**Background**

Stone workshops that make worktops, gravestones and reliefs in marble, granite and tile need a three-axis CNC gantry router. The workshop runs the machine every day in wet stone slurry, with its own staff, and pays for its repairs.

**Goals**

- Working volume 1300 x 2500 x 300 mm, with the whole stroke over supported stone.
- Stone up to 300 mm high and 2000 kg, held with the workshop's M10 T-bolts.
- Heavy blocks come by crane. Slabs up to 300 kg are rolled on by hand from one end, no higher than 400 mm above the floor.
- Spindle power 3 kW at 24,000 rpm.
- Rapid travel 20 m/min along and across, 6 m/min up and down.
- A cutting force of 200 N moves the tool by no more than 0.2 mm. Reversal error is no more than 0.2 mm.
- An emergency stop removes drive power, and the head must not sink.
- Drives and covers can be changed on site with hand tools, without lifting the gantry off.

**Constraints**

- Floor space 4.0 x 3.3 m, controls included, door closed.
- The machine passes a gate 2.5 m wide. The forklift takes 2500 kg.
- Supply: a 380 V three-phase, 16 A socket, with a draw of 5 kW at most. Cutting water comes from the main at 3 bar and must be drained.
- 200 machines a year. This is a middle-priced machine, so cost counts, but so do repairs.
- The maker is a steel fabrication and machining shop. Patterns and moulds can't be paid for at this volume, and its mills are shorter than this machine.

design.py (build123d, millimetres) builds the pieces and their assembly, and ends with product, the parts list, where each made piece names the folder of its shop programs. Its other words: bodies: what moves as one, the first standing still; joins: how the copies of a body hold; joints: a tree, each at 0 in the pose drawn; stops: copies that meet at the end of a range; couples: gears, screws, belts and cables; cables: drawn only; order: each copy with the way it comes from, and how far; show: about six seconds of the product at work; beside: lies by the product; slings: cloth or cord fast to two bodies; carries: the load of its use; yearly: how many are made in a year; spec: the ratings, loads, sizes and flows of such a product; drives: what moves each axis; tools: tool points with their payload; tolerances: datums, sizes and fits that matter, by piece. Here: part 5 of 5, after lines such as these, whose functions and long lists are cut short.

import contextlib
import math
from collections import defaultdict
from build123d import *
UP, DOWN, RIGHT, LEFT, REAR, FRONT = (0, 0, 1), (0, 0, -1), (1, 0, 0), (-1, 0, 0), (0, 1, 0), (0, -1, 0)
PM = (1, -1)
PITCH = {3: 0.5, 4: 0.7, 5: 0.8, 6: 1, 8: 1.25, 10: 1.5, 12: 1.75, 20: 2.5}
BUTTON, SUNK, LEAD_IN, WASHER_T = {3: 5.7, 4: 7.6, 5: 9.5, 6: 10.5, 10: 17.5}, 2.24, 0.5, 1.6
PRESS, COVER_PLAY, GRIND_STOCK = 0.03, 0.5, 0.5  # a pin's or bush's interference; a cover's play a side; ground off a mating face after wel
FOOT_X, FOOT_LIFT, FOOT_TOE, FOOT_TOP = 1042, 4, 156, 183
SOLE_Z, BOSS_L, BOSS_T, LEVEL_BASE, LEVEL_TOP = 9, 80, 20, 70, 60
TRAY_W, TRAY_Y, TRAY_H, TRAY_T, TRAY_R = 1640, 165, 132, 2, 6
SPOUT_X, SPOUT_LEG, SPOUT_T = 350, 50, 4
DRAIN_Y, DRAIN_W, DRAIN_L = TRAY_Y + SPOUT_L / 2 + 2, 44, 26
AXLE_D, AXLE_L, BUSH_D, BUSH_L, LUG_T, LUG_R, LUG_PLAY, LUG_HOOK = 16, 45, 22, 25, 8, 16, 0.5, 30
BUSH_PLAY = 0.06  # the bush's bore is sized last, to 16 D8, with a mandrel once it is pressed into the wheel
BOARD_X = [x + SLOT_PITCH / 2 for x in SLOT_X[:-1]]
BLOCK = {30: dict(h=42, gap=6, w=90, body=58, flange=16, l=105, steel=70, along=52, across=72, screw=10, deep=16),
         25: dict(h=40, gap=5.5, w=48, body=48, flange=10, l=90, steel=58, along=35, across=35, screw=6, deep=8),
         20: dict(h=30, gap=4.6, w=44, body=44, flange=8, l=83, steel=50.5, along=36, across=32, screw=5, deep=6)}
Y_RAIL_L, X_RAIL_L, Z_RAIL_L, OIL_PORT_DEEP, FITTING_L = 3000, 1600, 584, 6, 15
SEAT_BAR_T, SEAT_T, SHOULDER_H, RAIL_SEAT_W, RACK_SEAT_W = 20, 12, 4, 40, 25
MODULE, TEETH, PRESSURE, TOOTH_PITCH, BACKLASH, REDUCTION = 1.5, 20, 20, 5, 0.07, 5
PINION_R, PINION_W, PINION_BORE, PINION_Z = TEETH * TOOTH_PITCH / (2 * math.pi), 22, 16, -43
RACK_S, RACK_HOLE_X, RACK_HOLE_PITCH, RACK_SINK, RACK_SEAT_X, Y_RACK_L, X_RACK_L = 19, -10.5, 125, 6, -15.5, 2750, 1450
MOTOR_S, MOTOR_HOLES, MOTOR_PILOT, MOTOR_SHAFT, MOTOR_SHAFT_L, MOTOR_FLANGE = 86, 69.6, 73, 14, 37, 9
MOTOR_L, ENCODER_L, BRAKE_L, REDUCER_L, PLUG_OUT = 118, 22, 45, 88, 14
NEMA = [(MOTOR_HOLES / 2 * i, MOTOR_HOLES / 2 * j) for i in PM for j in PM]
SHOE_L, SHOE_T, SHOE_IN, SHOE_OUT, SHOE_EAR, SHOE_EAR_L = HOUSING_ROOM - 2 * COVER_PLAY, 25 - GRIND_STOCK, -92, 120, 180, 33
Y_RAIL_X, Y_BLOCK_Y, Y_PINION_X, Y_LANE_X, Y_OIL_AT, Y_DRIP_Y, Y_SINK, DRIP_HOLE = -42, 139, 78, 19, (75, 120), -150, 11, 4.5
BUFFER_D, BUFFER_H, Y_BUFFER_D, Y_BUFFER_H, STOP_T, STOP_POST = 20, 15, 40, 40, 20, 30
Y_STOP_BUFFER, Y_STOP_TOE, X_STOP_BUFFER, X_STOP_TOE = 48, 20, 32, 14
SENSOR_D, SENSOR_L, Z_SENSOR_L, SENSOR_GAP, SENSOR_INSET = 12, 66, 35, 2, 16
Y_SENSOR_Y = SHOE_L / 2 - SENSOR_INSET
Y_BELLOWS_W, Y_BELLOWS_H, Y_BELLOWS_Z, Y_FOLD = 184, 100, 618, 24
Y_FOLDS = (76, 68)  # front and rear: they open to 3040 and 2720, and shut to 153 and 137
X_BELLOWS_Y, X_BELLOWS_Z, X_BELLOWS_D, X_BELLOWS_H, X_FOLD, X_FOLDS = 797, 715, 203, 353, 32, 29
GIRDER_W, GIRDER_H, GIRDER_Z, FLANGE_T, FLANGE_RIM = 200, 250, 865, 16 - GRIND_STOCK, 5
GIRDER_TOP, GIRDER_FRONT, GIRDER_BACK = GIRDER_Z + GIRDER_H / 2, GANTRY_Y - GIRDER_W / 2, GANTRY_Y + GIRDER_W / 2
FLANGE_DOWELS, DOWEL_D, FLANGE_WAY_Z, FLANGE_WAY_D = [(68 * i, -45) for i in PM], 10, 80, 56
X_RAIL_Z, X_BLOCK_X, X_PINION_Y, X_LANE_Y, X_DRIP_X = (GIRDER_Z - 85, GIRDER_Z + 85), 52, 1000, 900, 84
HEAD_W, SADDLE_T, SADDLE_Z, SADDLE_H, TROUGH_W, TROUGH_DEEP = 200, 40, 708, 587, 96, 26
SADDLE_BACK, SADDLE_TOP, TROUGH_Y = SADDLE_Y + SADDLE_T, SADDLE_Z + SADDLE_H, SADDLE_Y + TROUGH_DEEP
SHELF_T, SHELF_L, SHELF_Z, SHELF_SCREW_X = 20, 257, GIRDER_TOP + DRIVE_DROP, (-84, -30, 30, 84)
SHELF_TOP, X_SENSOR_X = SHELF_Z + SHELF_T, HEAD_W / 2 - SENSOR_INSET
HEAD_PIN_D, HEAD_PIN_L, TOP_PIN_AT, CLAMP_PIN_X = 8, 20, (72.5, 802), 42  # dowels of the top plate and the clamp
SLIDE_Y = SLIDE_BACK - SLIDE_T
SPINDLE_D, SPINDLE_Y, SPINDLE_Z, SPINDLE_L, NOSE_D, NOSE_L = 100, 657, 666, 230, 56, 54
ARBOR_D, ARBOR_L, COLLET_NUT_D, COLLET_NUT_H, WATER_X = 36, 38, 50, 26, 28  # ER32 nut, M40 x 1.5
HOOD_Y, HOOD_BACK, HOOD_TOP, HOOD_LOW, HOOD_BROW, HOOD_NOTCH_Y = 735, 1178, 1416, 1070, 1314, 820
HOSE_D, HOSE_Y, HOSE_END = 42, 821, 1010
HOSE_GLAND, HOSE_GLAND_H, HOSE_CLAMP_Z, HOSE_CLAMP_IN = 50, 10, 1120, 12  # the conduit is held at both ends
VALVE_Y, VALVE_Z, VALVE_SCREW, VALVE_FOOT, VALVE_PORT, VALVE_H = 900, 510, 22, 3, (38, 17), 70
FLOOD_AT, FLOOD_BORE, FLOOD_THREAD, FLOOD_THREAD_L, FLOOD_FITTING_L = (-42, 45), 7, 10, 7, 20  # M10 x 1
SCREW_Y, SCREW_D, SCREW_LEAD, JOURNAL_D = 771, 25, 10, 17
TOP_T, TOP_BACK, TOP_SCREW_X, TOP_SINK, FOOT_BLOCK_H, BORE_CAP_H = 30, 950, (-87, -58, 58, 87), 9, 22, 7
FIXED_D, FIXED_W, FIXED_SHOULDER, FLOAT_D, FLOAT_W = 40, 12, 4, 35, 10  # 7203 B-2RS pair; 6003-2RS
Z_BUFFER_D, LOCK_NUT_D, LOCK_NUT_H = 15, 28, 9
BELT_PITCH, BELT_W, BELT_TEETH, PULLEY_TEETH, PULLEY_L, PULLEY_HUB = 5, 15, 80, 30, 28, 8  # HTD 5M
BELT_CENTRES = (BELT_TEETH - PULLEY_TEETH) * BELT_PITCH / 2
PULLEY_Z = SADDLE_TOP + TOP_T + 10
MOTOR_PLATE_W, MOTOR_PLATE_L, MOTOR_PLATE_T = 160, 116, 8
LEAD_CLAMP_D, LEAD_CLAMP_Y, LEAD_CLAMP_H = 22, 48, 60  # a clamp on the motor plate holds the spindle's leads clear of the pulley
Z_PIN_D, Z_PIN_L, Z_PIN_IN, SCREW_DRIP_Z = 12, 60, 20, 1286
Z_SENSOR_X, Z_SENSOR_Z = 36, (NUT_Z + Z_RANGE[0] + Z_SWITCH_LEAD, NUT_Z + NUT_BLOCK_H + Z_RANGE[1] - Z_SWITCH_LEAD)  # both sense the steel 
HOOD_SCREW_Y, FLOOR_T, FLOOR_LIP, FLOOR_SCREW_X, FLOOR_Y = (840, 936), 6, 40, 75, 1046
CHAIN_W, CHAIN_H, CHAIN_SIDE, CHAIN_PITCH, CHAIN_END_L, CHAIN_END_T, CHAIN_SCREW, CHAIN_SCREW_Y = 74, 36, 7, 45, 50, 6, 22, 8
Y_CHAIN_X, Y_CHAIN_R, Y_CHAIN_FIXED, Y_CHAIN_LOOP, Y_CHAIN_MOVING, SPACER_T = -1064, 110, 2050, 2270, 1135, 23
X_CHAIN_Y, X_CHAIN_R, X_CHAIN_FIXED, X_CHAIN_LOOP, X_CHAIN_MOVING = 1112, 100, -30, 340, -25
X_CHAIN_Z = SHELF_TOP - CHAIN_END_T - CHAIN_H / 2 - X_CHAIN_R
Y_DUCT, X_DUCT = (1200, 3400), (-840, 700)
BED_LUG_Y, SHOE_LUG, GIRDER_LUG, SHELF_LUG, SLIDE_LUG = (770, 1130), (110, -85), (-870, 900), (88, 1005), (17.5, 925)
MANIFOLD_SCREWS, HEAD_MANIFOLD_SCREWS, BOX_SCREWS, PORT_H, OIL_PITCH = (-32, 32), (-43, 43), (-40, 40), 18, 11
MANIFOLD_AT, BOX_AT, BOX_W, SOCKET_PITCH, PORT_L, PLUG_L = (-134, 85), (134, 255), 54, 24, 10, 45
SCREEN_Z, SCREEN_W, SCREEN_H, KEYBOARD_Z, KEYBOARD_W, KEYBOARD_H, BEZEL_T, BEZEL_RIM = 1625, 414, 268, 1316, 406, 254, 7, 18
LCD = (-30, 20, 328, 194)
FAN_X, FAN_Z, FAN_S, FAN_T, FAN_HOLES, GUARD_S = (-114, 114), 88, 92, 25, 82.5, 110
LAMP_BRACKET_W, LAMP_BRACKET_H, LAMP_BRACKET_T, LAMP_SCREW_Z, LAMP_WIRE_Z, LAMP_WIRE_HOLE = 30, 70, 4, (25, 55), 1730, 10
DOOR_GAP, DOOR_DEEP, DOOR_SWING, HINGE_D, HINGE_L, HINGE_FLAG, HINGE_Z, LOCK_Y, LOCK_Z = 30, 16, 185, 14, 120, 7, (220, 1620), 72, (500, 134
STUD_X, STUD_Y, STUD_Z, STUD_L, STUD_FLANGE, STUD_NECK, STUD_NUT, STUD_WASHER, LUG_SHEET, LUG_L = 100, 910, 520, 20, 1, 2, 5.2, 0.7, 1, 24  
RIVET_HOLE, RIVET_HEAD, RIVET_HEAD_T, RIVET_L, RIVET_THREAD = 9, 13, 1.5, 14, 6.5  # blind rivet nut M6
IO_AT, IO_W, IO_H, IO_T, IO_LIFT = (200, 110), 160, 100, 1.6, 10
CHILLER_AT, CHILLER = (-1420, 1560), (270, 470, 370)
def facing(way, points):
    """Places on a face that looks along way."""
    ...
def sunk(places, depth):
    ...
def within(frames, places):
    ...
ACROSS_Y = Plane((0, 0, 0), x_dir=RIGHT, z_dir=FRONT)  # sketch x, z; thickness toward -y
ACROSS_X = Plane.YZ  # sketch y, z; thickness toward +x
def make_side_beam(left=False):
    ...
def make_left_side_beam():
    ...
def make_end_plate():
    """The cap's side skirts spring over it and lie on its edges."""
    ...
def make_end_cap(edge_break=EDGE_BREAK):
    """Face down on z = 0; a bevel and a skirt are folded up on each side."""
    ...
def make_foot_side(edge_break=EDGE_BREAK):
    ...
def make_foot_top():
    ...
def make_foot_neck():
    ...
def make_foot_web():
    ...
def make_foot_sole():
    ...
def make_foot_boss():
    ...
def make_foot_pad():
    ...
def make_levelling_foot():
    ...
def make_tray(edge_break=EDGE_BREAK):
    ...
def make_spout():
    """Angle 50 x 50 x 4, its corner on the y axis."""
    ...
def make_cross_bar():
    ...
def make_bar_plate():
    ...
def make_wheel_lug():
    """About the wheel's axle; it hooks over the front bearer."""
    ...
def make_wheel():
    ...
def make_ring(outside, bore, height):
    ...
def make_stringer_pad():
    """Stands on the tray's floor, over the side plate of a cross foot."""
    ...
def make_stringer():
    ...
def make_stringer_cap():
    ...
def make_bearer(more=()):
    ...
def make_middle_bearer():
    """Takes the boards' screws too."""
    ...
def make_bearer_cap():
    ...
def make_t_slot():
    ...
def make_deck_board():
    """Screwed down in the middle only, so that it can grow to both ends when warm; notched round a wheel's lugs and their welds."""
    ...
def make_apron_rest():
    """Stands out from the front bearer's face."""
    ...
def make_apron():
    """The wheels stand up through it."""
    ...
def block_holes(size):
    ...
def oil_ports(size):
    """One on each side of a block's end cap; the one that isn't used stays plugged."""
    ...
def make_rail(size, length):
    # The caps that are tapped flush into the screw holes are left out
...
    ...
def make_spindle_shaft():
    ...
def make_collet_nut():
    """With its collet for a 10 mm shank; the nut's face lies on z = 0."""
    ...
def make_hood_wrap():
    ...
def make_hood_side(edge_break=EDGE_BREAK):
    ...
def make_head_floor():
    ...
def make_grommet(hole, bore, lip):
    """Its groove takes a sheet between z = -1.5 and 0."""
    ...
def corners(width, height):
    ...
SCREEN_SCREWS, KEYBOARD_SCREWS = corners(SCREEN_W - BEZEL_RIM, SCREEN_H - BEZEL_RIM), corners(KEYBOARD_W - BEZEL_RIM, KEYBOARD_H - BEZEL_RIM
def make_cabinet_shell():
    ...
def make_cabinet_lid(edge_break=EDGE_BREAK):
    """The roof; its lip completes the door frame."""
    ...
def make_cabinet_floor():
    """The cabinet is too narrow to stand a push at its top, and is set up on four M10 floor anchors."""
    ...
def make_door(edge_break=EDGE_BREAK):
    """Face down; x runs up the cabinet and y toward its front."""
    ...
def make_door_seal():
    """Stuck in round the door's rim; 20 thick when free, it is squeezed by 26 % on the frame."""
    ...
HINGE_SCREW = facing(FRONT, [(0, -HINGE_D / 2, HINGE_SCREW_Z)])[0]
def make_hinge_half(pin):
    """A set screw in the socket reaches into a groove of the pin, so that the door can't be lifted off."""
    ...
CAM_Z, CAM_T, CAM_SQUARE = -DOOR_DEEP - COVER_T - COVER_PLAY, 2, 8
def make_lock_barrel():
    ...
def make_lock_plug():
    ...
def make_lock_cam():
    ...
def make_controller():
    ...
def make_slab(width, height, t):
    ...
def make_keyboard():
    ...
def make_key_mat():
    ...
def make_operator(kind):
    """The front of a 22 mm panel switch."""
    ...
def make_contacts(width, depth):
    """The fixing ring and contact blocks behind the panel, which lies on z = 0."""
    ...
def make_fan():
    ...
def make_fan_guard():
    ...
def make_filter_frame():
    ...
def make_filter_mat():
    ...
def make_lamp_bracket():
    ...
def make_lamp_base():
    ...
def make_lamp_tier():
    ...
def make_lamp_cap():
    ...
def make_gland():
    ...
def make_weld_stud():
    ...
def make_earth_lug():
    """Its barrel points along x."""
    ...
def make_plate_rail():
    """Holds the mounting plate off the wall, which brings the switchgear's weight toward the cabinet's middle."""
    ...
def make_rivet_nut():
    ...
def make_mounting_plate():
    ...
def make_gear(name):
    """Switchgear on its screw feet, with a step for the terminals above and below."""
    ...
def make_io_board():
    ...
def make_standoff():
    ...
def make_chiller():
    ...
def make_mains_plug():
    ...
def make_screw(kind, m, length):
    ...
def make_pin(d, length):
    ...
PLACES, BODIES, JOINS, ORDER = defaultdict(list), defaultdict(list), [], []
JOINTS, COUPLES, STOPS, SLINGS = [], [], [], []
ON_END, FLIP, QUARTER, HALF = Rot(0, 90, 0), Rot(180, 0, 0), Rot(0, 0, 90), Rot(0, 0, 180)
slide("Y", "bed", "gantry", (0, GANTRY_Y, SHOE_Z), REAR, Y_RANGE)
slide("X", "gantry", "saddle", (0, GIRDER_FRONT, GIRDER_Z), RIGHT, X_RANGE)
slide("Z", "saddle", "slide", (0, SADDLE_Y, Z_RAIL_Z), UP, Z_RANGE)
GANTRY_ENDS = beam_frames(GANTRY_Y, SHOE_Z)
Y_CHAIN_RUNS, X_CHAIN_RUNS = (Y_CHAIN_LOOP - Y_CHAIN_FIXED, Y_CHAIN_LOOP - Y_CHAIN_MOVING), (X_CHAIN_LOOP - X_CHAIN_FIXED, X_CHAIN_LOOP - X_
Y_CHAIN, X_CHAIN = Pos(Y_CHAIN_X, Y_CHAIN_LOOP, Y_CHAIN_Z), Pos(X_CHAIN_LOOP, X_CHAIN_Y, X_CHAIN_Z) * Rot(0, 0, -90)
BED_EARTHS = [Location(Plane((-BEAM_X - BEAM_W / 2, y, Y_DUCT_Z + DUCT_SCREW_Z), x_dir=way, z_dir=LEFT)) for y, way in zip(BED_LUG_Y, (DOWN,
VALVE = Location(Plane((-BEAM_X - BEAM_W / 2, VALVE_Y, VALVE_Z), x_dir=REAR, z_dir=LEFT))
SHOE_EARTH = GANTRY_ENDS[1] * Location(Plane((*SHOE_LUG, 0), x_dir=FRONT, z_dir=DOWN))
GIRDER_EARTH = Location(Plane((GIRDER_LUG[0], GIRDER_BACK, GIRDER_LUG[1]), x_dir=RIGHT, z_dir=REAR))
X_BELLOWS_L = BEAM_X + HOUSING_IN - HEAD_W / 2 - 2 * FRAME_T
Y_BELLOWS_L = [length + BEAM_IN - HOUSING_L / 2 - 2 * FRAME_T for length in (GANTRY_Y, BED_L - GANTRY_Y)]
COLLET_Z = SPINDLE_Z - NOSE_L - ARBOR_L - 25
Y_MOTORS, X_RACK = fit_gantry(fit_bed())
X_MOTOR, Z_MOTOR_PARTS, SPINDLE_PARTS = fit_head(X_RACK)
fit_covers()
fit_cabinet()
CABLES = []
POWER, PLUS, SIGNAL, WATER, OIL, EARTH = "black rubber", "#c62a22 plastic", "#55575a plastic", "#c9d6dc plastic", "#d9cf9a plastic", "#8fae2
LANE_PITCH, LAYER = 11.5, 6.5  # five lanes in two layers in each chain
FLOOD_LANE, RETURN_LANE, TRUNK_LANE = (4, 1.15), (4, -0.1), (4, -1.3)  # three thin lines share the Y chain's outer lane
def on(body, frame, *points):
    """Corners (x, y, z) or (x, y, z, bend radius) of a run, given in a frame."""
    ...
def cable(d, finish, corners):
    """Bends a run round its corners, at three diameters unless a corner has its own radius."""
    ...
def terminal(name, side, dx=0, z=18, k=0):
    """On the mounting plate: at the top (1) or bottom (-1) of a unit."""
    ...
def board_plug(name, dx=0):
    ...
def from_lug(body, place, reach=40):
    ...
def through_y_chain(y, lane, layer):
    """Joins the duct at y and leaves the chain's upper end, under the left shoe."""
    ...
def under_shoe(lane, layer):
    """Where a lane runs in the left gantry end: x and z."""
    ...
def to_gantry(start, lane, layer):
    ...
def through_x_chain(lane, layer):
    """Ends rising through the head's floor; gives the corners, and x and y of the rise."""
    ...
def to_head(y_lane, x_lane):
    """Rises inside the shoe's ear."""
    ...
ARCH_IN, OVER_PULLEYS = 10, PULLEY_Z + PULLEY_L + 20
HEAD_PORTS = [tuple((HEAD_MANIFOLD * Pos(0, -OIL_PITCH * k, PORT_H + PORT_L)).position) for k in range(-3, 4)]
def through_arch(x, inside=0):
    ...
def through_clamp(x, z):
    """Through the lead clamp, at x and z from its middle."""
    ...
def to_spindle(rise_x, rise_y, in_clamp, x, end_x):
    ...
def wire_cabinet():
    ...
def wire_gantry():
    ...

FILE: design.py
def wire_head():
    run, x, y = to_head((2, 1), (0, 1))
    z = SHELF_Z + REDUCER_L + MOTOR_L + ENCODER_L / 2
    cable(10, POWER, to_gantry(terminal("Axis drive", -1, 8, 55, 2), 2, 1) + run + on("saddle", Pos(), (x, y, z), (0, y, z), (0, X_PINION_Y + MOTOR_S / 2 + PLUG_OUT, z)))
    run, x, y = to_head((3, -1), (-2, 1))
    plug, z, motor_y = MOTOR_S / 2 + PLUG_OUT, SADDLE_TOP + TOP_T - MOTOR_L - BRAKE_L - ENCODER_L / 2, SCREW_Y + BELT_CENTRES
    cable(10, POWER, to_gantry(terminal("Axis drive", -1, 8, 55, 3), 3, -1) + run + on("saddle", Pos(), (x, y, z), (-plug - 33, y - 50, z), (-plug - 33, motor_y, z), (-plug, motor_y, z)))
    run, x, y = to_head((2, -1), (-1, 1))
    cable(11, POWER, to_gantry(terminal("Inverter", -1, 50, 90), 2, -1) + run + to_spindle(x, y, (0, 5.5), 0, 0))
    front = CHILLER_AT[1] - CHILLER[1] / 2
    for k, (i, lane) in enumerate(zip(PM, ((3, 1), RETURN_LANE))):
        run, x, y = to_head(lane, (-k, -1))
        port, turn = CHILLER_AT[0] + 50 + 40 * k, Y_DUCT[0] - 40 + 15 * k
        cable(8, WATER, on("bed", Pos(), (port, front, 320), (port, turn, 320)) + through_y_chain(turn, *lane) + run + to_spindle(x, y, (-7 * i, -1), -11 * i, -WATER_X * i))
    run, x, y = to_head(FLOOD_LANE, (1, -1))
    turn, (reach, height), over = Y_DUCT[0] - 10, VALVE_PORT, OVER_PULLEYS - ARCH_IN
    cable(8, WATER, on("bed", VALVE, (reach, 0, height), (reach + 60, 0, height), (turn - VALVE_Y, 0, 140)) + through_y_chain(turn, *FLOOD_LANE) + run
          + on("saddle", Pos(), (x, y, 1215), (-91, 1100, 1255), (-70, 1020, 1330)) + through_clamp(-1, -7) + on("saddle", Pos(), (-5, HOSE_Y - ARCH_IN, over)) + through_arch(-5, ARCH_IN)
          + on("slide", Pos(), (-5, SPINDLE_Y + ARCH_IN, HOSE_END - 10)) + on("slide", CLAMP * FLOOD_IN, (0, 0, 130), (0, 0, FLOOD_FITTING_L)))  # cutting water
    cable(HOSE_D, POWER, on("saddle", Pos(), (0, HOSE_Y, HOOD_TOP - 3)) + through_arch(0) + on("slide", Pos(), (0, SPINDLE_Y, HOSE_END)))  # conduit round these four and the earth lead

    def plugged(socket, height):
        return on("saddle", HEAD_BOX, (*SOCKETS[socket], height - HEAD_BOX.position.Z), (*SOCKETS[socket], PORT_H + PORT_L))

    low = HEAD_BOX.position.Z + PORT_H + PORT_L + PLUG_L + 15
    run, x, y = to_head(TRUNK_LANE, (-2, -1))
    cable(7, SIGNAL, to_gantry(board_plug("head"), *TRUNK_LANE) + run + on("saddle", Pos(), (x, y, low + 27)) + plugged(3, low + 27))
    tip = GIRDER_TOP + X_STOP_TOE + SENSOR_GAP + SENSOR_L + 5
    cable(4, SIGNAL, on("saddle", Pos(), (X_SENSOR_X, X_LANE_Y, tip), (X_SENSOR_X, X_LANE_Y, low), (X_SENSOR_X, FLOOR_Y, low)) + plugged(0, low))
    cable(4, SIGNAL, on("saddle", Pos(), (-X_SENSOR_X, X_LANE_Y, tip), (-X_SENSOR_X, X_LANE_Y, 1105), (75, 930, 1105), (75, 930, low + 12), (X_SENSOR_X, 1080, low + 12)) + plugged(1, low + 12))
    bottom, top = [on("saddle", place, (0, 0, Z_SENSOR_L + 5), (0, 0, Z_SENSOR_L + 18)) for place in Z_SENSORS]
    lane_y = SADDLE_BACK + 14
    cable(4, SIGNAL, bottom + on("saddle", Pos(), (Z_SENSOR_X, 852, 855), (0, lane_y, 905), (0, lane_y, 1135), (52, 835, 1135), (55, 900, low + 40), (55, 1110, low + 40)) + plugged(2, low + 40))
    cable(4, SIGNAL, top + on("saddle", Pos(), (62, 852, Z_SENSOR_Z[1]), (55, 1080, Z_SENSOR_Z[1])) + plugged(4, Z_SENSOR_Z[1]))

    # Oil: in at the first port, then to the four X blocks, the ball screw and the X rack; the Z blocks are greased by hand
    _, upper_left, lower_left, screw, lower_right, upper_right, rack = HEAD_PORTS
    over = rack[2] + 15
    cable(4, OIL, on("saddle", Pos(), rack, (*rack[:2], over + 10), (60, 880, over + 10), (60, 940, over + 10), (*X_DRIP, over + 10), (*X_DRIP, GIRDER_TOP + SEAT_T + RACK_S + 2)))
    cable(4, OIL, on("saddle", Pos(), screw, (*screw[:2], 1140), (0, SADDLE_BACK + 14, 1180), (0, SADDLE_BACK + 14, SCREW_DRIP_Z), (0, SCREW_Y + SCREW_D / 2 + 1, SCREW_DRIP_Z)))
    for port, block_port in zip((lower_right, lower_left, upper_right, upper_left), X_OIL_PORTS):
        x, y, z = (block_port * Pos(0, 0, FITTING_L)).position
        lane = (math.copysign(3, x), y - 4) if z < GIRDER_Z else (x, y)  # those of the lower rail pass between the upper blocks
        shift = [(*lane, z + 70), (x, y, z + 20)] if z < GIRDER_Z else []
        cable(4, OIL, on("saddle", Pos(), port, (*port[:2], over), (*lane, over), *shift, (x, y, z)))


def wire_earth():
    """A lead of 4 mm2 bridges each guide."""
    x, z = under_shoe(0, 0)
    start = BED_LUG_Y[1] - Y_CHAIN_LOOP
    cable(4, EARTH, from_lug("bed", BED_EARTHS[1]) + on("bed", Y_CHAIN, (40, start + 100, -Y_CHAIN_R)) + through_y_chain(BED_LUG_Y[1] + 150, 0, 0)[1:]
          + on("gantry", GANTRY_ENDS[1], (x, -160, z), (x - 15, -142, z + 3)) + from_lug("gantry", SHOE_EARTH)[::-1])
    chain, x, y = through_x_chain(2, -1)
    cable(4, EARTH, from_lug("gantry", GIRDER_EARTH) + on("gantry", Pos(), (X_DUCT[0] + 60, y, GIRDER_LUG[1]), (X_DUCT[0] + 140, y, X_CHAIN_Z - X_CHAIN_R + LAYER)) + chain
          + on("saddle", Pos(), (x, y, SHELF_TOP + 32), (-SHELF_LUG[0], y - 20, SHELF_TOP + 32), (-SHELF_LUG[0], SHELF_LUG[1] + 38, SHELF_TOP + 32)) + from_lug("saddle", SHELF_EARTHS[1], 38)[::-1])
    x, over = 5, OVER_PULLEYS - ARCH_IN
    cable(4, EARTH, from_lug("saddle", SHELF_EARTHS[0], 38) + on("saddle", Pos(), (65, FLOOR_Y, 1110), (65, FLOOR_Y, SADDLE_TOP), (x + 20, 990, over)) + through_clamp(x, -7)
          + on("saddle", Pos(), (x, HOSE_Y - ARCH_IN, over)) + through_arch(x, ARCH_IN) + on("slide", Pos(), (x, SPINDLE_Y + ARCH_IN, HOSE_END - 15)) + from_lug("slide", SLIDE_EARTH, 50)[::-1])


wire_cabinet()
wire_gantry()
wire_head()
wire_earth()


def placed(name, part):
    return [place * part for place in PLACES[name]]


if __name__ == "__main__":
    assembly = Compound(children=[
        *placed("Foot sole", make_foot_sole()),  # Foot sole
        *placed("Foot side", make_foot_side()),  # Foot side
        *placed("Foot web", make_foot_web()),  # Foot web
        *placed("Foot boss", make_foot_boss()),  # Foot boss
        *placed("Foot neck", make_foot_neck()),  # Foot neck
        *placed("Foot top", make_foot_top()),  # Foot top
        *placed("Foot pad", make_foot_pad()),  # Foot pad
        *placed("Tray", make_tray()),  # Tray
        *placed("Side beam", make_side_beam()),  # Side beam
        *placed("Left side beam", make_left_side_beam()),  # Left side beam
        *placed("Spout", make_spout()),  # Spout
        *placed("Cross bar", make_cross_bar()),  # Cross bar
        *placed("Bar plate", make_bar_plate()),  # Bar plate
        *placed("Stringer pad", make_stringer_pad()),  # Stringer pad
        *placed("Stringer", make_stringer()),  # Stringer
        *placed("Stringer cap", make_stringer_cap()),  # Stringer cap
        *placed("Middle bearer", make_middle_bearer()),  # Middle bearer
        *placed("Apron rest", make_apron_rest()),  # Apron rest
        *placed("Bearer", make_bearer()),  # Bearer
        *placed("Bearer cap", make_bearer_cap()),  # Bearer cap
        *placed("Y rail seat", make_y_rail_seat()),  # Y rail seat
        *placed("Y rack seat", make_y_rack_seat()),  # Y rack seat
        *placed("Y stop", make_y_stop()),  # Y stop
        *placed("End plate", make_end_plate()),  # End plate
        *placed("Levelling foot", make_levelling_foot()),  # Levelling foot
        *placed("Nut M20", make_nut(30, 20, 10)),  # Nut M20
        *placed("Apron", make_apron()),  # Apron
        *placed("Deck board", make_deck_board()),  # Deck board
        *placed("T-slot", make_t_slot()),  # T-slot
        *placed("Wheel lug", make_wheel_lug()),  # Wheel lug
        *placed("Wheel", make_wheel()),  # Wheel
        *placed("Wheel bush", make_ring(BUSH_D + PRESS, AXLE_D + BUSH_PLAY, BUSH_L)),  # Wheel bush
        *placed("Axle pin", make_pin(AXLE_D, AXLE_L)),  # Axle pin
        *placed("Pin 10x35", make_pin(DOWEL_D, 35)),  # Pin 10x35
        *placed("Pin 8x20", make_pin(HEAD_PIN_D, HEAD_PIN_L)),  # Pin 8x20
        *placed("Y rail", make_rail(30, Y_RAIL_L)),  # Y rail
        *placed("Y rack", make_rack(Y_RACK_L)),  # Y rack
        *placed("Buffer", make_buffer(BUFFER_D, 6)),  # Buffer
        *placed("Y buffer", make_buffer(Y_BUFFER_D, 8, Y_BUFFER_H)),  # Y buffer
        *placed("Water valve", make_water_valve()),  # Water valve
        *placed("Y duct", make_y_duct()),  # Y duct
        *placed("Earth lug", make_earth_lug()),  # Earth lug
        *placed("Toothed washer", make_ring(11, 6.4, STUD_WASHER)),  # Toothed washer
        *placed("Y block", make_block(30)),  # Y block
        *placed("Shoe", make_shoe()),  # Shoe
        *placed("Upright", make_upright()),  # Upright
        *placed("Gusset", make_gusset()),  # Gusset
        *placed("Striker", make_striker()),  # Striker
        *placed("Skirt", make_skirt()),  # Skirt
        *placed("Oil fitting", make_fitting(10, 6, 5, FITTING_L, 2)),  # Oil fitting
        *placed("Limit switch", make_sensor(SENSOR_L)),  # Limit switch
        *placed("Z limit switch", make_sensor(Z_SENSOR_L)),  # Z limit switch
        *placed("Nut M12x1", make_nut(18, 12, 6)),  # Nut M12x1
        *placed("Girder", make_girder()),  # Girder
        *placed("Girder flange", make_girder_flange()),  # Girder flange
        *placed("X rail seat", make_x_rail_seat()),  # X rail seat
        *placed("X rack seat", make_x_rack_seat()),  # X rack seat
        *placed("X stop", make_x_stop()),  # X stop
        *placed("X rail", make_rail(25, X_RAIL_L)),  # X rail
        *placed("X rack", make_rack(X_RACK_L)),  # X rack
        *placed("X block", make_block(25)),  # X block
        *placed("Oil manifold", make_manifold(MANIFOLD_SCREWS, 5)),  # Oil manifold
        *placed("Sensor box", make_port_block(BOX_SCREWS, BOX_W, SOCKETS, 14)),  # Sensor box
        *placed("Reducer", make_reducer()),  # Reducer
        *placed("Reducer output", make_reducer_output()),  # Reducer output
        *placed("Reducer input", make_reducer_input()),  # Reducer input
        *placed("Drive plate", make_drive_plate()),  # Drive plate
        *placed("Key", make_key()),  # Key
        *placed("Pinion", make_pinion()),  # Pinion
        *placed("Pinion washer", make_pinion_washer()),  # Pinion washer
        *placed("Pinion guard", make_pinion_guard()),  # Pinion guard
        *placed("Washer M8", make_ring(16, 8.4, WASHER_T)),  # Washer M8
        *placed("Motor", make_motor()),  # Motor
        *placed("Motor rotor", make_motor_rotor()),  # Motor rotor
        *placed("Y chain", make_chain(Y_CHAIN_RUNS[0], Y_CHAIN_R, Y_CHAIN_RUNS[1])),  # Y chain
        *placed("Chain end", make_chain_end()),  # Chain end
        *placed("Chain spacer", make_chain_spacer()),  # Chain spacer
        *placed("Washer M6", make_ring(12, 6.4, WASHER_T)),  # Washer M6
        *placed("Housing wrap", make_housing_wrap()),  # Housing wrap
        *placed("Housing wall", make_housing_wall()),  # Housing wall
        *placed("Housing step", make_housing_step()),  # Housing step
        *placed("X duct", make_x_duct()),  # X duct
        *placed("Oil pump", make_oil_pump()),  # Oil pump
        *placed("Saddle", make_saddle()),  # Saddle
        *placed("Shelf", make_shelf()),  # Shelf
        *placed("Head oil manifold", make_manifold(HEAD_MANIFOLD_SCREWS, 7)),  # Head oil manifold
        *placed("Stop bar", make_stop_bar()),  # Stop bar
        *placed("X chain", make_chain(X_CHAIN_RUNS[0], X_CHAIN_R, X_CHAIN_RUNS[1])),  # X chain
        *placed("Head floor", make_head_floor()),  # Head floor
        *placed("Z rail", make_rail(20, Z_RAIL_L)),  # Z rail
        *placed("Z block", make_block(20)),  # Z block
        *placed("Grease nipple", make_grease_nipple()),  # Grease nipple
        *placed("Foot block", make_foot_block()),  # Foot block
        *placed("Floating bearing inner", make_ring(22.8, JOURNAL_D, FLOAT_W)),  # Floating bearing inner
        *placed("Floating bearing outer", make_ring(FLOAT_D, 22.9, FLOAT_W)),  # Floating bearing outer
        *placed("Z buffer", make_buffer(Z_BUFFER_D, 4)),  # Z buffer
        *placed("Ball screw", make_ball_screw()),  # Ball screw
        *placed("Ball nut", make_ball_nut()),  # Ball nut
        *placed("Nut block", make_nut_block()),  # Nut block
        *placed("Circlip", make_circlip()),  # Circlip
        *placed("Bore cap", make_bore_cap()),  # Bore cap
        *placed("Top plate", make_top_plate()),  # Top plate
        *placed("Fixed bearing inner", make_ring(26, JOURNAL_D, FIXED_W)),  # Fixed bearing inner
        *placed("Fixed bearing outer", make_ring(FIXED_D, 26.1, FIXED_W)),  # Fixed bearing outer
        *placed("Lock nut", make_lock_nut()),  # Lock nut
        *placed("Retainer", make_retainer()),  # Retainer
        *placed("Brake motor", make_motor(BRAKE_L)),  # Brake motor
        *placed("Brake motor rotor", make_motor_rotor()),  # Brake motor rotor
        *placed("Motor plate", make_motor_plate()),  # Motor plate
        *placed("Pulley", make_pulley()),  # Pulley
        *placed("Belt", make_belt()),  # Belt
        *placed("Dust strip", make_dust_strip()),  # Dust strip
        *placed("Slide", make_slide()),  # Slide
        *placed("Stop pin", make_pin(Z_PIN_D, Z_PIN_L)),  # Stop pin
        *placed("Conduit clamp", make_hose_clamp(HOSE_D, SLIDE_Y - SPINDLE_Y, HOSE_CLAMP_IN)),  # Conduit clamp
        *placed("Lead clamp", make_hose_clamp(LEAD_CLAMP_D, LEAD_CLAMP_H, MOTOR_PLATE_T)),  # Lead clamp
        *placed("Clamp base", make_clamp_base()),  # Clamp base
        *placed("Water fitting", make_fitting(14, FLOOD_THREAD, FLOOD_THREAD_L, FLOOD_FITTING_L, FLOOD_BORE)),  # Water fitting
        *placed("Nozzle", make_nozzle()),  # Nozzle
        *placed("Spindle", make_spindle()),  # Spindle
        *placed("Spindle shaft", make_spindle_shaft()),  # Spindle shaft
        *placed("Clamp cap", make_clamp_cap()),  # Clamp cap
        *placed("Collet nut", make_collet_nut()),  # Collet nut
        *placed("Cheek", make_cheek()),  # Cheek
        *placed("X frame", make_x_frame()),  # X frame
        *placed("Left cheek", make_left_cheek()),  # Left cheek
        *placed("Left X frame", make_left_x_frame()),  # Left X frame
        *placed("Hood wrap", make_hood_wrap()),  # Hood wrap
        *placed("Hood side", make_hood_side()),  # Hood side
        *placed("Conduit gland", make_hose_gland()),  # Conduit gland
        *placed("Conduit nut", make_nut(60, HOSE_GLAND, 8)),  # Conduit nut

        *placed("X bellows", make_bellows(x_band, x_stiffener(), X_FOLD, X_FOLDS, X_BELLOWS_L, ACROSS_X)),  # X bellows
        *placed("Y frame", make_y_frame()),  # Y frame
        *placed("Front Y bellows", make_bellows(y_band, y_stiffener(), Y_FOLD, Y_FOLDS[0], Y_BELLOWS_L[0], ACROSS_Y)),  # Front Y bellows
        *placed("Rear Y bellows", make_bellows(y_band, y_stiffener(), Y_FOLD, Y_FOLDS[1], Y_BELLOWS_L[1], ACROSS_Y)),  # Rear Y bellows
        *placed("End cap", make_end_cap()),  # End cap
        *placed("Cabinet lid", make_cabinet_lid()),  # Cabinet lid
        *placed("Cabinet floor", make_cabinet_floor()),  # Cabinet floor
        *placed("Cabinet shell", make_cabinet_shell()),  # Cabinet shell
        *placed("Earth stud", make_weld_stud()),  # Earth stud
        *placed("Nut M6", make_nut(10, 6, STUD_NUT)),  # Nut M6
        *placed("Plate rail", make_plate_rail()),  # Plate rail
        *placed("Hinge pin", make_hinge_half(pin=True)),  # Hinge pin
        *placed("Rivet nut", make_rivet_nut()),  # Rivet nut
        *placed("Mounting plate", make_mounting_plate()),  # Mounting plate
        *placed("Breaker", make_gear("Breaker")),  # Breaker
        *placed("Contactor", make_gear("Contactor")),  # Contactor
        *placed("Line filter", make_gear("Line filter")),  # Line filter
        *placed("Safety relay", make_gear("Safety relay")),  # Safety relay
        *placed("Supply", make_gear("Supply")),  # Supply
        *placed("Inverter", make_gear("Inverter")),  # Inverter
        *placed("Transformer", make_gear("Transformer")),  # Transformer
        *placed("Axis drive", make_gear("Axis drive")),  # Axis drive
        *placed("Fuse block", make_gear("Fuse block")),  # Fuse block
        *placed("Earth bar", make_gear("Earth bar")),  # Earth bar
        *placed("Standoff", make_standoff()),  # Standoff
        *placed("IO board", make_io_board()),  # IO board
        *placed("Controller", make_controller()),  # Controller
        *placed("Screen", make_slab(*LCD[2:], 2)),  # Screen
        *placed("Soft key", make_slab(24, 14, 2.5)),  # Soft key
        *placed("Keyboard", make_keyboard()),  # Keyboard
        *placed("Key mat", make_key_mat()),  # Key mat
        *placed("Emergency stop", make_operator("mushroom")),  # Emergency stop
        *placed("Contact block", make_contacts(30, 47)),  # Contact block
        *placed("Off button", make_operator("button")),  # Off button
        *placed("On button", make_operator("button")),  # On button
        *placed("Selector", make_operator("selector")),  # Selector
        *placed("Isolator handle", make_operator("isolator")),  # Isolator handle
        *placed("Isolator", make_contacts(50, 75)),  # Isolator
        *placed("Fan", make_fan()),  # Fan
        *placed("Filter frame", make_filter_frame()),  # Filter frame
        *placed("Filter mat", make_filter_mat()),  # Filter mat
        *placed("Fan guard", make_fan_guard()),  # Fan guard
        *placed("Nut M4", make_nut(7, 4, 3.2)),  # Nut M4
        *placed("Gland", make_gland()),  # Gland
        *placed("Gland nut", make_nut(26, 20, 6)),  # Gland nut
        *placed("Wire grommet", make_grommet(LAMP_WIRE_HOLE, 5, 0.5)),  # Wire grommet
        *placed("Lamp bracket", make_lamp_bracket()),  # Lamp bracket
        *placed("Lamp base", make_lamp_base()),  # Lamp base
        *placed("Green lamp", make_lamp_tier()),  # Green lamp
        *placed("Amber lamp", make_lamp_tier()),  # Amber lamp
        *placed("Red lamp", make_lamp_tier()),  # Red lamp
        *placed("Lamp cap", make_lamp_cap()),  # Lamp cap
        *placed("Door", make_door()),  # Door
        *placed("Door seal", make_door_seal()),  # Door seal
        *placed("Hinge socket", make_hinge_half(pin=False)),  # Hinge socket
        *placed("Lock barrel", make_lock_barrel()),  # Lock barrel
        *placed("Lock plug", make_lock_plug()),  # Lock plug
        *placed("Lock nut M19", make_nut(22, 19, 4)),  # Lock nut M19
        *placed("Lock cam", make_lock_cam()),  # Lock cam
        *placed("Chiller", make_chiller()),  # Chiller
        *placed("Mains plug", make_mains_plug()),  # Mains plug
        *placed("Sunk screw M5x16", make_screw("ISO10642", 5, 16)),  # Sunk screw M5x16
        *placed("Sunk screw M6x25", make_screw("ISO10642", 6, 25)),  # Sunk screw M6x25
        *placed("Sunk screw M6x40", make_screw("ISO10642", 6, 40)),  # Sunk screw M6x40
        *placed("Set screw M4x4", make_screw("ISO4026", 4, 4)),  # Set screw M4x4
        *placed("Set screw M5x5", make_screw("ISO4026", 5, 5)),  # Set screw M5x5
        *placed("Set screw M5x10", make_screw("ISO4026", 5, 10)),  # Set screw M5x10
        *placed("Screw M4x25", make_screw("ISO4762", 4, 25)),  # Screw M4x25
        *placed("Screw M5x16", make_screw("ISO4762", 5, 16)),  # Screw M5x16
        *placed("Screw M5x20", make_screw("ISO4762", 5, 20)),  # Screw M5x20
        *placed("Screw M5x25", make_screw("ISO4762", 5, 25)),  # Screw M5x25
        *placed("Screw M6x14", make_screw("ISO4762", 6, 14)),  # Screw M6x14
        *placed("Screw M6x16", make_screw("ISO4762", 6, 16)),  # Screw M6x16
        *placed("Table screw M6x16", make_screw("ISO4762", 6, 16)),  # Table screw M6x16
        *placed("Screw M6x20", make_screw("ISO4762", 6, 20)),  # Screw M6x20
        *placed("Screw M6x25", make_screw("ISO4762", 6, 25)),  # Screw M6x25
        *placed("Screw M6x35", make_screw("ISO4762", 6, 35)),  # Screw M6x35
        *placed("Screw M6x55", make_screw("ISO4762", 6, 55)),  # Screw M6x55
        *placed("Screw M8x20", make_screw("ISO4762", 8, 20)),  # Screw M8x20
        *placed("Screw M8x25", make_screw("ISO4762", 8, 25)),  # Screw M8x25
        *placed("Screw M8x35", make_screw("ISO4762", 8, 35)),  # Screw M8x35
        *placed("Screw M8x40", make_screw("ISO4762", 8, 40)),  # Screw M8x40
        *placed("Screw M8x45", make_screw("ISO4762", 8, 45)),  # Screw M8x45
        *placed("Screw M10x25", make_screw("ISO4762", 10, 25)),  # Screw M10x25
        *placed("Screw M12x35", make_screw("ISO4762", 12, 35)),  # Screw M12x35
        *placed("Button screw M3x6", make_screw("ISO7380", 3, 6)),  # Button screw M3x6
        *placed("Button screw M4x6", make_screw("ISO7380", 4, 6)),  # Button screw M4x6
        *placed("Button screw M4x8", make_screw("ISO7380", 4, 8)),  # Button screw M4x8
        *placed("Button screw M4x20", make_screw("ISO7380", 4, 20)),  # Button screw M4x20
        *placed("Button screw M5x12", make_screw("ISO7380", 5, 12)),  # Button screw M5x12
        *placed("Button screw M5x16", make_screw("ISO7380", 5, 16)),  # Button screw M5x16
        *placed("Button screw M6x10", make_screw("ISO7380", 6, 10)),  # Button screw M6x10
        *placed("Button screw M6x12", make_screw("ISO7380", 6, 12)),  # Button screw M6x12
    ])


# ---------------------------------------------------------------- product

STEEL, SHEET, ALUMINIUM, STAINLESS = "mild steel S235", "steel DC01", "aluminium 6061-T6", "stainless steel 304"
GREY, BLUE, BLACK, LIGHT_GREY = "#8b8b87 paint", "#1170c8 paint", "#1d1d1f paint", "#c9c9c6 paint"
SCREW_STANDARDS = {"Screw": "ISO4762", "Table screw": "ISO4762", "Button screw": "ISO7380", "Sunk screw": "ISO10642", "Set screw": "ISO4026"}


def made(material, finish, *names):
    return {name: {"folder": name.lower().replace(" ", "_").replace("-", "_"), "material": material, "finish": finish} for name in names}


def bought(name, material, finish, grams, threads=()):
    return {"bought": name, "material": material, "finish": finish, "grams": grams, "threads": list(threads)}


def threads(places, d, depth, pitch=None, male=False):
    return [{"male": male, "d": d, "pitch": pitch or PITCH[d], "from": list(place.position), "to": list((place * Pos(0, 0, -depth)).position)} for place in places]


def stud(d, top, length, pitch=None):
    return threads([Pos(0, 0, top)], d, length, pitch, male=True)


def guide(axis, size, length, name, kg_per_metre, block_grams):
    name = f"profile rail and carriage {name}, double seals and scrapers, side ports M6, hole caps, {length} long"
    return {f"{axis} rail": bought(name, "steel C45", "steel", round(kg_per_metre * length)),
            f"{axis} block": bought(name, "steel C45", "steel", block_grams, threads(block_holes(size), BLOCK[size]["screw"], BLOCK[size]["deep"]) + threads(oil_ports(size), 6, OIL_PORT_DEEP))}


def bezel_threads(screws):
    return threads(within(screws, [FLIP]), 4, BEZEL_T - 1)


STEPPER = "NEMA 34 closed-loop stepper motor 8.5 N m 6 A 70 V with encoder"
BRAKE_STEPPER = STEPPER + " and spring-applied brake 24 V 0.6 A 4 N m"
REDUCER = "planetary reducer 5:1, NEMA 34 input, 16 mm keyed output, 50 N m"
BALL_SCREW = "ball screw 25 x 10 with preloaded double nut, ends machined to order"
FLOAT_BEARING = "deep groove ball bearing 6003-2RS, 17 x 35 x 10, sealed and greased for life"
FIXED_BEARING = "angular contact ball bearing 7203 B-2RS, 17 x 40 x 12, sealed and greased for life"
SPINDLE = "water-cooled spindle motor 3 kW 380 V 400 Hz 8 A, 24000 rpm, ER32"
CHAIN = "cable chain 25 x 57 with end brackets"
CONTROLLER, KEYPAD, TOWER = "CNC controller with 15 inch screen, USB, 24 V 30 W, M4 inserts", "CNC keyboard panel 5 V, M4 inserts", "three-tier LED signal tower 24 V 6 W"
HINGE, LOCK = "weld hinge 14 x 120 with a weld land, grooved pin and M4 hole for a set screw", "cam lock 19 x 18, cam 32"
HEAD_THREAD, RING_THREAD = stud(22, 0, 16, 1), threads([Pos()], 22, 16, 1)
PIECES = {
    **made(STEEL, GREY, "Foot sole", "Foot boss", "Foot side", "Foot web", "Foot neck", "Foot top", "Foot pad", "Side beam", "Left side beam", "End plate", "Spout", "Bar plate",
           "Y stop", "X stop", "Shoe", "Upright", "Gusset", "Girder", "Girder flange"),
    **made(STEEL, BLACK, "Cross bar", "Wheel lug", "Stringer", "Stringer cap", "Bearer", "Middle bearer", "Bearer cap", "Apron rest", "Y frame", "X frame", "Left X frame", "Cheek", "Left cheek", "Head floor"),
    **made(STEEL, "steel", "Y rail seat", "Y rack seat", "X rail seat", "X rack seat"),
    **made(STEEL, "blackened steel", "Wheel", "Pinion washer"),
    **made(STEEL, "zinc steel", "Saddle", "Slide", "Nut block"),
    **made(STEEL, LIGHT_GREY, "Plate rail"),
    **made(STEEL, "#d9b21c paint", "Lamp bracket"),
    **made(SHEET, BLUE, "End cap", "Housing wall", "Housing wrap", "Housing step", "Hood wrap", "Hood side"),
    **made(SHEET, BLACK, "Apron", "Y duct", "X duct", "Pinion guard", "Skirt"),
    **made(SHEET, LIGHT_GREY, "Cabinet shell", "Cabinet lid", "Cabinet floor", "Door"),
    **made(SHEET, "#6f7072 paint", "Fan guard"),
    **made(STEEL, "#6f7072 paint", "Filter frame"),
    **made("galvanised steel DX51D", "zinc steel", "Mounting plate"),
    **made(STAINLESS, GREY, "Tray", "Stringer pad"),
    **made(STAINLESS, "stainless steel", "Dust strip"),
    **made("case-hardening steel 16MnCr5", "steel", "Pinion"),
    **made("aluminium 6063-T6", "aluminium", "T-slot"),
    **made(ALUMINIUM, "aluminium", "Drive plate", "Chain spacer", "Shelf", "Stop bar", "Striker", "Top plate", "Retainer", "Foot block", "Motor plate", "Clamp base", "Clamp cap"),
    **made("PVC", "#58595b plastic", "Deck board"),
    **made("FR4", "green", "IO board"),
    **{name: {"bought": SCREW_STANDARDS[name.rsplit(" ", 1)[0]] + " " + name.split()[-1]} for name in PLACES if name.rsplit(" ", 1)[0] in SCREW_STANDARDS},
    "Nut M20": {"bought": "ISO4035 M20"}, "Nut M12x1": {"bought": "ISO4035 M12x1"}, "Nut M6": {"bought": "ISO4032 M6"}, "Nut M4": {"bought": "ISO4032 M4"},
    "Washer M8": {"bought": "ISO7089 M8"}, "Washer M6": {"bought": "ISO7089 M6"},
    "Pin 10x35": {"bought": "ISO2338 10x35"}, "Pin 8x20": {"bought": "ISO2338 8x20"},
    "Axle pin": bought("hardened dowel pin 16 m6 x 45, stainless, ISO 8734", "stainless steel 420", "steel", 70),
    "Stop pin": bought("hardened dowel pin 12 m6 x 60, steel, ISO 8734", "bearing steel 100Cr6", "steel", 53),
    "Floating bearing inner": bought(FLOAT_BEARING, "bearing steel 100Cr6", "steel", 15), "Floating bearing outer": bought(FLOAT_BEARING, "bearing steel 100Cr6", "steel", 24),
    "Fixed bearing inner": bought(FIXED_BEARING, "bearing steel 100Cr6", "steel", 25), "Fixed bearing outer": bought(FIXED_BEARING, "bearing steel 100Cr6", "steel", 40),
    "Bore cap": bought("sealing end cap 35 x 7, NBR on a steel cup", "rubber NBR", "black rubber", 8),
    "Levelling foot": bought("levelling foot M20, base 70", "steel C45", "zinc steel", 280, stud(20, LEVEL_TOP, LEVEL_TOP - SOLE_Z + 2)),
    "Wheel bush": bought("sintered bronze bush 16 x 22 x 25, bore sized to 16 D8 after pressing in", "sintered bronze", "bronze", 30),
    **guide("Y", 30, Y_RAIL_L, "30, flanged", 4.47, 1090), **guide("X", 25, X_RAIL_L, "25, standard", 3.21, 510), **guide("Z", 20, Z_RAIL_L, "20, standard", 2.21, 300),
    "Y rack": bought("helical rack module 1.5, 19 x 19, hardened teeth, 2750 long", "steel C45", "steel", 6980),
    "X rack": bought("helical rack module 1.5, 19 x 19, hardened teeth, 1450 long", "steel C45", "steel", 3700),
    "Buffer": bought("rubber buffer 20 x 15, stud M6", "rubber", "black rubber", 12, stud(6, 0, 12)),
    "Y buffer": bought("cellular polyurethane buffer 40 x 40, 60 J, stud M8", "foam", "black rubber", 45, stud(8, 0, 16)),
    "Z buffer": bought("solid polyurethane buffer 15 x 15, 90 Shore A, stud M4", "TPU", "black rubber", 6, stud(4, 0, 8)),
    "Limit switch": bought("inductive proximity switch M12, 4 mm, PNP normally closed, 24 V, IP67", "brass C360", "chrome", 45, stud(12, SENSOR_L, SENSOR_L, 1)),
    "Z limit switch": bought("short inductive proximity switch M12, 4 mm, PNP normally closed, 24 V, IP67", "brass C360", "chrome", 30, stud(12, Z_SENSOR_L, Z_SENSOR_L, 1)),
    "Sensor box": bought("sensor junction box, 6 keyed M12 sockets, IP67", "PA6", "#d8b51e plastic", 150),
    "Oil manifold": bought("oil distributor, 5 ports, with metering units", "brass C360", "brass", 170),
    "Head oil manifold": bought("oil distributor, 7 ports, with metering units", "brass C360", "brass", 220),
    "Oil fitting": bought("compression fitting M6 for 4 mm oil line", "brass C360", "brass", 8, stud(6, 0, 5)),
    "Grease nipple": bought("grease nipple DIN 71412 A M6", "steel C45", "zinc steel", 3, stud(6, 0, 5)),
    "Water valve": bought("solenoid valve 2/2, normally closed, 0 to 6 bar, 24 V 8 W, IP65, push-in ports for 8 mm hose", "brass C360", "brass", 330),
    "Water fitting": bought("push-in fitting M10 x 1 for 8 mm hose, with sealing ring", "brass C360", "chrome", 20, stud(FLOOD_THREAD, 0, FLOOD_THREAD_L, 1)),
    "Nozzle": bought("bendable coolant nozzle 8 x 130, bore 4, M10 x 1, with sealing ring", "copper", "black paint", 55, stud(FLOOD_THREAD, 0, FLOOD_THREAD_L, 1)),
    "Oil pump": bought("timed oil pump 1 l with level switch, 24 V 25 W", "PA6", "#d9d4b8 plastic", 1900),
    "Reducer": bought(REDUCER, "steel C45", "aluminium", 2300, threads(facing(DOWN, [(x, y, 0) for x, y in NEMA]) + facing(UP, [(x, y, REDUCER_L) for x, y in NEMA]), 6, 14)),
    "Reducer output": bought(REDUCER, "steel C45", "steel", 260, threads(facing(DOWN, [(0, 0, OUTPUT_END)]), 5, 13)),
    "Reducer input": bought(REDUCER, "steel C45", "steel", 110, threads([HUB_SCREW], 5, 5.5)),
    "Motor": bought(STEPPER, "steel C45", "black paint", 3000), "Motor rotor": bought(STEPPER, "steel C45", "steel", 1100),
    "Brake motor": bought(BRAKE_STEPPER, "steel C45", "black paint", 4100), "Brake motor rotor": bought(BRAKE_STEPPER, "steel C45", "steel", 1100),
    "Key": bought("parallel key DIN 6885 A 5 x 5 x 18", "steel C45", "steel", 3),
    "Ball screw": bought(BALL_SCREW, "steel C45", "steel", 2300, stud(JOURNAL_D, PULLEY_Z - FIXED_Z, PULLEY_Z - FIXED_Z - 2 * FIXED_W + 2, 1)),
    "Ball nut": bought(BALL_SCREW, "bearing steel 100Cr6", "steel", 850),
    "Lock nut": bought("bearing lock nut M17 x 1 with locking screw", "steel C45", "blackened steel", 24, threads([Pos(0, 0, LOCK_NUT_H)], JOURNAL_D, LOCK_NUT_H, 1)),
    "Circlip": bought("external circlip DIN 471 17 x 1", "spring steel", "blackened steel", 1),
    "Pulley": bought("timing pulley HTD 5M, 30 teeth, for 15 wide, keyed bore 14", ALUMINIUM, "aluminium", 95, threads(facing(REAR, [(0, 16.5, PULLEY_HUB / 2)]), 5, 9.5)),
    "Belt": bought("timing belt HTD 400-5M-15", "rubber", "black rubber", 22),
    "Spindle": bought(SPINDLE, STAINLESS, "stainless steel", 7200), "Spindle shaft": bought(SPINDLE, "steel C45", "blackened steel", 2600, stud(40, COLLET_Z - SPINDLE_Z + 25, 18, 1.5)),
    "Collet nut": bought("ER32 collet nut M40 x 1.5 with 10 mm collet", "steel C45", "blackened steel", 290, threads([Pos(0, 0, COLLET_NUT_H)], 40, 19, 1.5)),
    "Y chain": bought(CHAIN, "PA6", "black plastic", 1600), "X chain": bought(CHAIN, "PA6", "black plastic", 1000),
    "Chain end": bought(CHAIN, "steel DC01", "zinc steel", 120, threads(facing(DOWN, [(i * CHAIN_SCREW, CHAIN_SCREW_Y, -CHAIN_H / 2 - CHAIN_END_T) for i in PM]), 6, CHAIN_END_T)),
    **{name: bought(f"pleated way cover, {folds} folds of 0.5 coated fabric, each on a 1 mm PVC stiffener", "fabric", "#232325 plastic", grams)
       for name, folds, grams in (("X bellows", X_FOLDS, 1400), ("Front Y bellows", Y_FOLDS[0], 1900), ("Rear Y bellows", Y_FOLDS[1], 1700))},
    "Earth lug": bought("earth ring cable lug M6, 4 to 6 mm2", "copper", "zinc steel", 3),
    "Earth stud": bought("weld stud ISO 13918 PT M6 x 20, steel 4.8, copper plated", STEEL, "copper", 4, stud(6, STUD_L, STUD_L - STUD_NECK)),
    "Toothed washer": bought("toothed lock washer DIN 6798 A 6.4", "spring steel", "zinc steel", 0.35),
    "Wire grommet": bought("rubber grommet 5 x 10", "rubber", "black rubber", 1),
    "Conduit gland": bought("low conduit gland M50 x 1.5 for 42 mm conduit", "PA6", "black plastic", 30, stud(HOSE_GLAND, 0, 12, 1.5)),
    "Conduit nut": bought("gland lock nut M50 x 1.5", "PA6", "black plastic", 10, threads([Pos(0, 0, 8)], HOSE_GLAND, 8, 1.5)),
    "Conduit clamp": bought("two-piece pipe clamp 42 with rubber liner, on an M8 stud", "steel DC01", "black paint", 75, stud(8, 0, HOSE_CLAMP_IN)),
    "Lead clamp": bought("two-piece pipe clamp 22 with rubber liner, on an M8 stud", "steel DC01", "black paint", 55, stud(8, 0, MOTOR_PLATE_T)),
    "Filter mat": bought("filter mat G3 for a 92 fan, 8 thick", "felt", "#55575a plastic", 2),
    "Door seal": bought("self-adhesive soft EPDM foam strip 12 x 20", "foam", "black rubber", 130),
    "Breaker": bought("circuit breaker 4-pole D16 400 V", "PA6 V0", "#e4e4e0 plastic", 480),
    "Contactor": bought("contactor 3-pole 25 A 400 V, coil 24 V", "PA6 V0", "#55585c plastic", 530),
    "Line filter": bought("three-phase line filter 400 V 16 A", SHEET, "zinc steel", 1300),
    "Safety relay": bought("two-channel safety relay 24 V, three contacts", "PA6 V0", "#e3c21c plastic", 300),
    "Supply": bought("enclosed power supply 230 V to 24 V 6.5 A 150 W, fused", "aluminium 5052-H32", "aluminium", 480),
    "Inverter": bought("spindle inverter 380 V 4 kW 9 A 400 Hz, heat sink with fan", "PC-ABS V0", "#2a2c30 plastic", 3200),
    "Transformer": bought("transformer 380 V to 50 V 1000 VA with thermal fuse", "electrical steel M400-50A", "#3a3c40 paint", 14000),
    "Fuse block": bought("fuse holder with four fuses 10 x 38, 8 A slow", "PA6 V0", "#e4e4e0 plastic", 220),
    "Axis drive": bought("closed-loop stepper drive 50 V AC, 8 A peak", "aluminium 6063-T6", "#202224 paint", 600),
    "Earth bar": bought("brass earth bar, 12 ways", "brass C360", "brass", 110),
    "Rivet nut": bought("blind rivet nut M6, flat head, sheet 0.5-3, steel", "cold-heading steel C10C", "zinc steel", 4.3, threads([Pos(0, 0, RIVET_THREAD - RIVET_L)], 6, RIVET_THREAD)),
    "Standoff": bought("brass board spacer M3 x 10 with stud", "brass C360", "brass", 2, stud(3, 0, 6) + threads([Pos(0, 0, IO_LIFT)], 3, 7)),
    "Controller": bought(CONTROLLER, "ABS", "#1b1c20 plastic", 3800, bezel_threads(SCREEN_SCREWS)),
    "Screen": bought(CONTROLLER, "PC", "#a9b8b4 plastic", 300), "Soft key": bought(CONTROLLER, "ABS", "#b9c2d0 plastic", 1),
    "Keyboard": bought(KEYPAD, "ABS", "#77797b plastic", 1200, bezel_threads(KEYBOARD_SCREWS)), "Key mat": bought(KEYPAD, "ABS", "#e2e2e0 plastic", 150),
    "Emergency stop": bought("emergency stop head, 22 mm, 40 mm mushroom, latching", "PA6", "#d3202c plastic", 40, HEAD_THREAD),
    "Off button": bought("push button head, 22 mm, red", "PA6", "#d3202c plastic", 20, HEAD_THREAD), "On button": bought("push button head, 22 mm, green", "PA6", "#1fa35a plastic", 20, HEAD_THREAD),
    "Selector": bought("selector switch head, 22 mm", "PA6", "black plastic", 22, HEAD_THREAD), "Contact block": bought("holder with two contact blocks, 24 V 6 A", "PA6", "black plastic", 35, RING_THREAD),
    "Isolator handle": bought("lockable handle for an isolator", "PA6", "#d3202c plastic", 70, HEAD_THREAD), "Isolator": bought("isolator switch 3-pole 32 A 400 V", "PA6", "black plastic", 160, RING_THREAD),
    "Fan": bought("fan 92 x 25, 24 V 3 W", "PBT-GF30", "black plastic", 90, threads(corners(FAN_HOLES, FAN_HOLES), 4, 12)),
    "Gland": bought("cable gland M20 x 1.5", "PA6", "black plastic", 12, stud(20, 0, 10, 1.5)),
    "Gland nut": bought("gland lock nut M20 x 1.5", "PA6", "black plastic", 2, threads([Pos(0, 0, 6)], 20, 6, 1.5)),
    "Lamp base": bought(TOWER, "ABS", "#d8d8d6 plastic", 180, stud(12, 0, 10, 1)), "Lamp cap": bought(TOWER, "ABS", "#d8d8d6 plastic", 40),
    **{name + " lamp": bought(TOWER, "PC", colour + " plastic", 80) for name, colour in (("Green", "#2fc12f"), ("Amber", "#d99a1c"), ("Red", "#d9261c"))},
    "Hinge pin": bought(HINGE, STEEL, LIGHT_GREY, 85), "Hinge socket": bought(HINGE, STEEL, LIGHT_GREY, 75, threads([HINGE_SCREW], 4, 3)),
    "Lock barrel": bought(LOCK, "zinc", "chrome", 25, stud(19, 0, DOOR_DEEP, 1)), "Lock plug": bought(LOCK, "zinc", "chrome", 22, threads(facing(DOWN, [(0, 0, CAM_Z - CAM_T)]), 5, 14)),
    "Lock cam": bought("cam 32 for a cam lock", "steel DC01", "zinc steel", 10), "Lock nut M19": bought("panel nut M19 x 1", "brass C360", "chrome", 4, threads([Pos(0, 0, 4)], 19, 4, 1)),
    "Chiller": bought("spindle water cooler 9 l with pump and flow switch, 230 V 100 W", "steel DC01", "#d5d5d2 paint", 12000),
    "Mains plug": bought("CEE plug 400 V 16 A, 3P + N + PE", "PA6", "#c62a22 plastic", 180),
}
for name, places, depth in (("Shoe", [Pos(Y_LANE_X, j * Y_SENSOR_Y, SHOE_T) for j in PM], SHOE_T), ("Shelf", sunk(seen_from(SHELF, X_SENSORS), -SHELF_T), SHELF_T),
                            ("Saddle", sunk(seen_from(SADDLE, Z_SENSORS), TROUGH_DEEP - SADDLE_T), SADDLE_T - TROUGH_DEEP)):
    PIECES[name]["threads"] = threads(places, SENSOR_D, depth, 1)
PIECES["Clamp base"]["threads"] = threads([FLOOD_IN, FLOOD_OUT], FLOOD_THREAD, FLOOD_THREAD_L + 2, 1)
for name in PIECES:
    if name.startswith(("Table screw", "Button screw", "Sunk screw M6x40")):  # the slurry reaches these
        PIECES[name].update(material=STAINLESS, finish="blackened steel")

# A stepper gives a third of its holding torque at full speed and half at carving speed; reducer and rack pass 0.92, belt and screw 0.88
HOLDING_TORQUE = 8.5
RACK_FORCE, SCREW_FORCE = 0.92 * REDUCTION / (PINION_R / 1000), 0.88 * 2 * math.pi / (SCREW_LEAD / 1000)


def drive(joint, motor, newtons_per_newton_metre, speed, **more):
    return {"joint": joint, "by": motor, "rated": round(newtons_per_newton_metre * HOLDING_TORQUE / 3, -1), "peak": round(newtons_per_newton_metre * HOLDING_TORQUE / 2, -1), "speed": speed, **more}


product = {
    "name": "Stone carving router 1325",
    "yearly": 200,
    "pieces": PIECES,
    "bodies": dict(BODIES),
    "joins": JOINS,
    # Before painting, the gantry ends are squared and bolted to their girder, the dowel holes are reamed through both, and they stay a set
    "tolerances": {"together": [["Girder flange", "Upright"]]},
    "joints": JOINTS,
    # Y has a motor on each side, and is rated for both; "by" names only the right one
    "drives": [drive("Y", Y_MOTORS[:2], 2 * RACK_FORCE, 333), drive("X", X_MOTOR, RACK_FORCE, 333), drive("Z", Z_MOTOR_PARTS, SCREW_FORCE, 100, brake=True),
               {"joint": "spindle", "by": SPINDLE_PARTS, "rated": 1.2, "peak": 1.8, "speed": 24000 * 6}],
    "tools": [{"on": "Collet nut-1", "at": (0, SPINDLE_Y, COLLET_Z), "payload_kg": 1}],
    "couples": COUPLES,
    "stops": STOPS,
    "slings": SLINGS,
    # Supply: 380 V three-phase, 5 kW, by a 16 A plug and 5 x 2.5 mm2, through isolator, D16 breaker, contactor and line filter
    #   inverter, 380 V 9 A: spindle, 8 A, by a shielded 4 x 1.5 mm2 cable
    #   transformer, 50 V 20 A: four axis drives of 8 A peak, each behind an 8 A fuse, each to a 6 A motor by one cable with 4 x 1 mm2, three encoder pairs and, on Z, a brake pair
    #   power supply, 24 V 6.5 A, ahead of the contactor: controller 1.3 A, I/O board and its loads 2.4 A, safety relay with contactor coil 0.4 A, two fans 0.25 A
    #   230 V, 0.5 A, from the breaker: chiller; a lead of its own brings its flow switch to the I/O board, and the controller stops the spindle without flow
    # I/O board: inputs for eight limit switches (two trunks from the sensor boxes), oil level, water flow and four selectors;
    #   outputs for Z brake 0.6 A, oil pump 1 A, cutting water valve 0.35 A and three lamp tiers; the drives and the inverter take their signals from the controller
    # Emergency stop and off button open both channels of the safety relay: the contactor drops, so drives and inverter lose power, and another contact
    #   breaks the brake's lead, so the brake closes; the on button resets it
    # Protective earth: from the mains cable to the earth bar, and on to the bed and to the welded studs of cabinet and door, from the bed by lugs to gantry, saddle and slide,
    #   and through every motor cable to its motor
    "cables": CABLES,
    "order": ORDER,
    "beside": ["Cabinet shell-1", "Chiller-1", "Mains plug-1"],
    "carries": [{"on": [f"Deck board-{k + 1}" for k in range(len(BOARD_X))], "newtons": 20000}],
    "show": [{"light": True, "seconds": 0.3},
             {"move": {"X": 600, "Y": -200, "Z": 140, "spindle": 1440}, "seconds": 1},
             {"move": {"Z": -165, "spindle": 2520}, "seconds": 0.7},
             {"move": {"Y": 1900, "spindle": 4680}, "seconds": 1.6},
             {"move": {"X": -600, "Z": -100, "spindle": 6480}, "seconds": 1.2},
             {"move": {"X": 0, "Y": 0, "Z": 0, "spindle": 8640}, "seconds": 1.5}],
    "spec": {"grams": 1970000, "volts": 380, "watts": 5000,
             "flows": [{"of": "water", "bar": 0, "in": (i * SPOUT_X, DRAIN_Y, FOOT_TOP + 0.8 * TRAY_T), "out": (i * SPOUT_X, DRAIN_Y, FOOT_TOP + 0.2 * TRAY_T), "bore": 20} for i in PM]
             + [{"of": "water", "bar": 3, "in": tuple((CLAMP * FLOOD_IN * Pos(0, 0, FLOOD_FITTING_L - 2)).position), "out": tuple((CLAMP * FLOOD_OUT * NOZZLE_END * Pos(0, 0, -2)).position), "bore": 3}]},
}
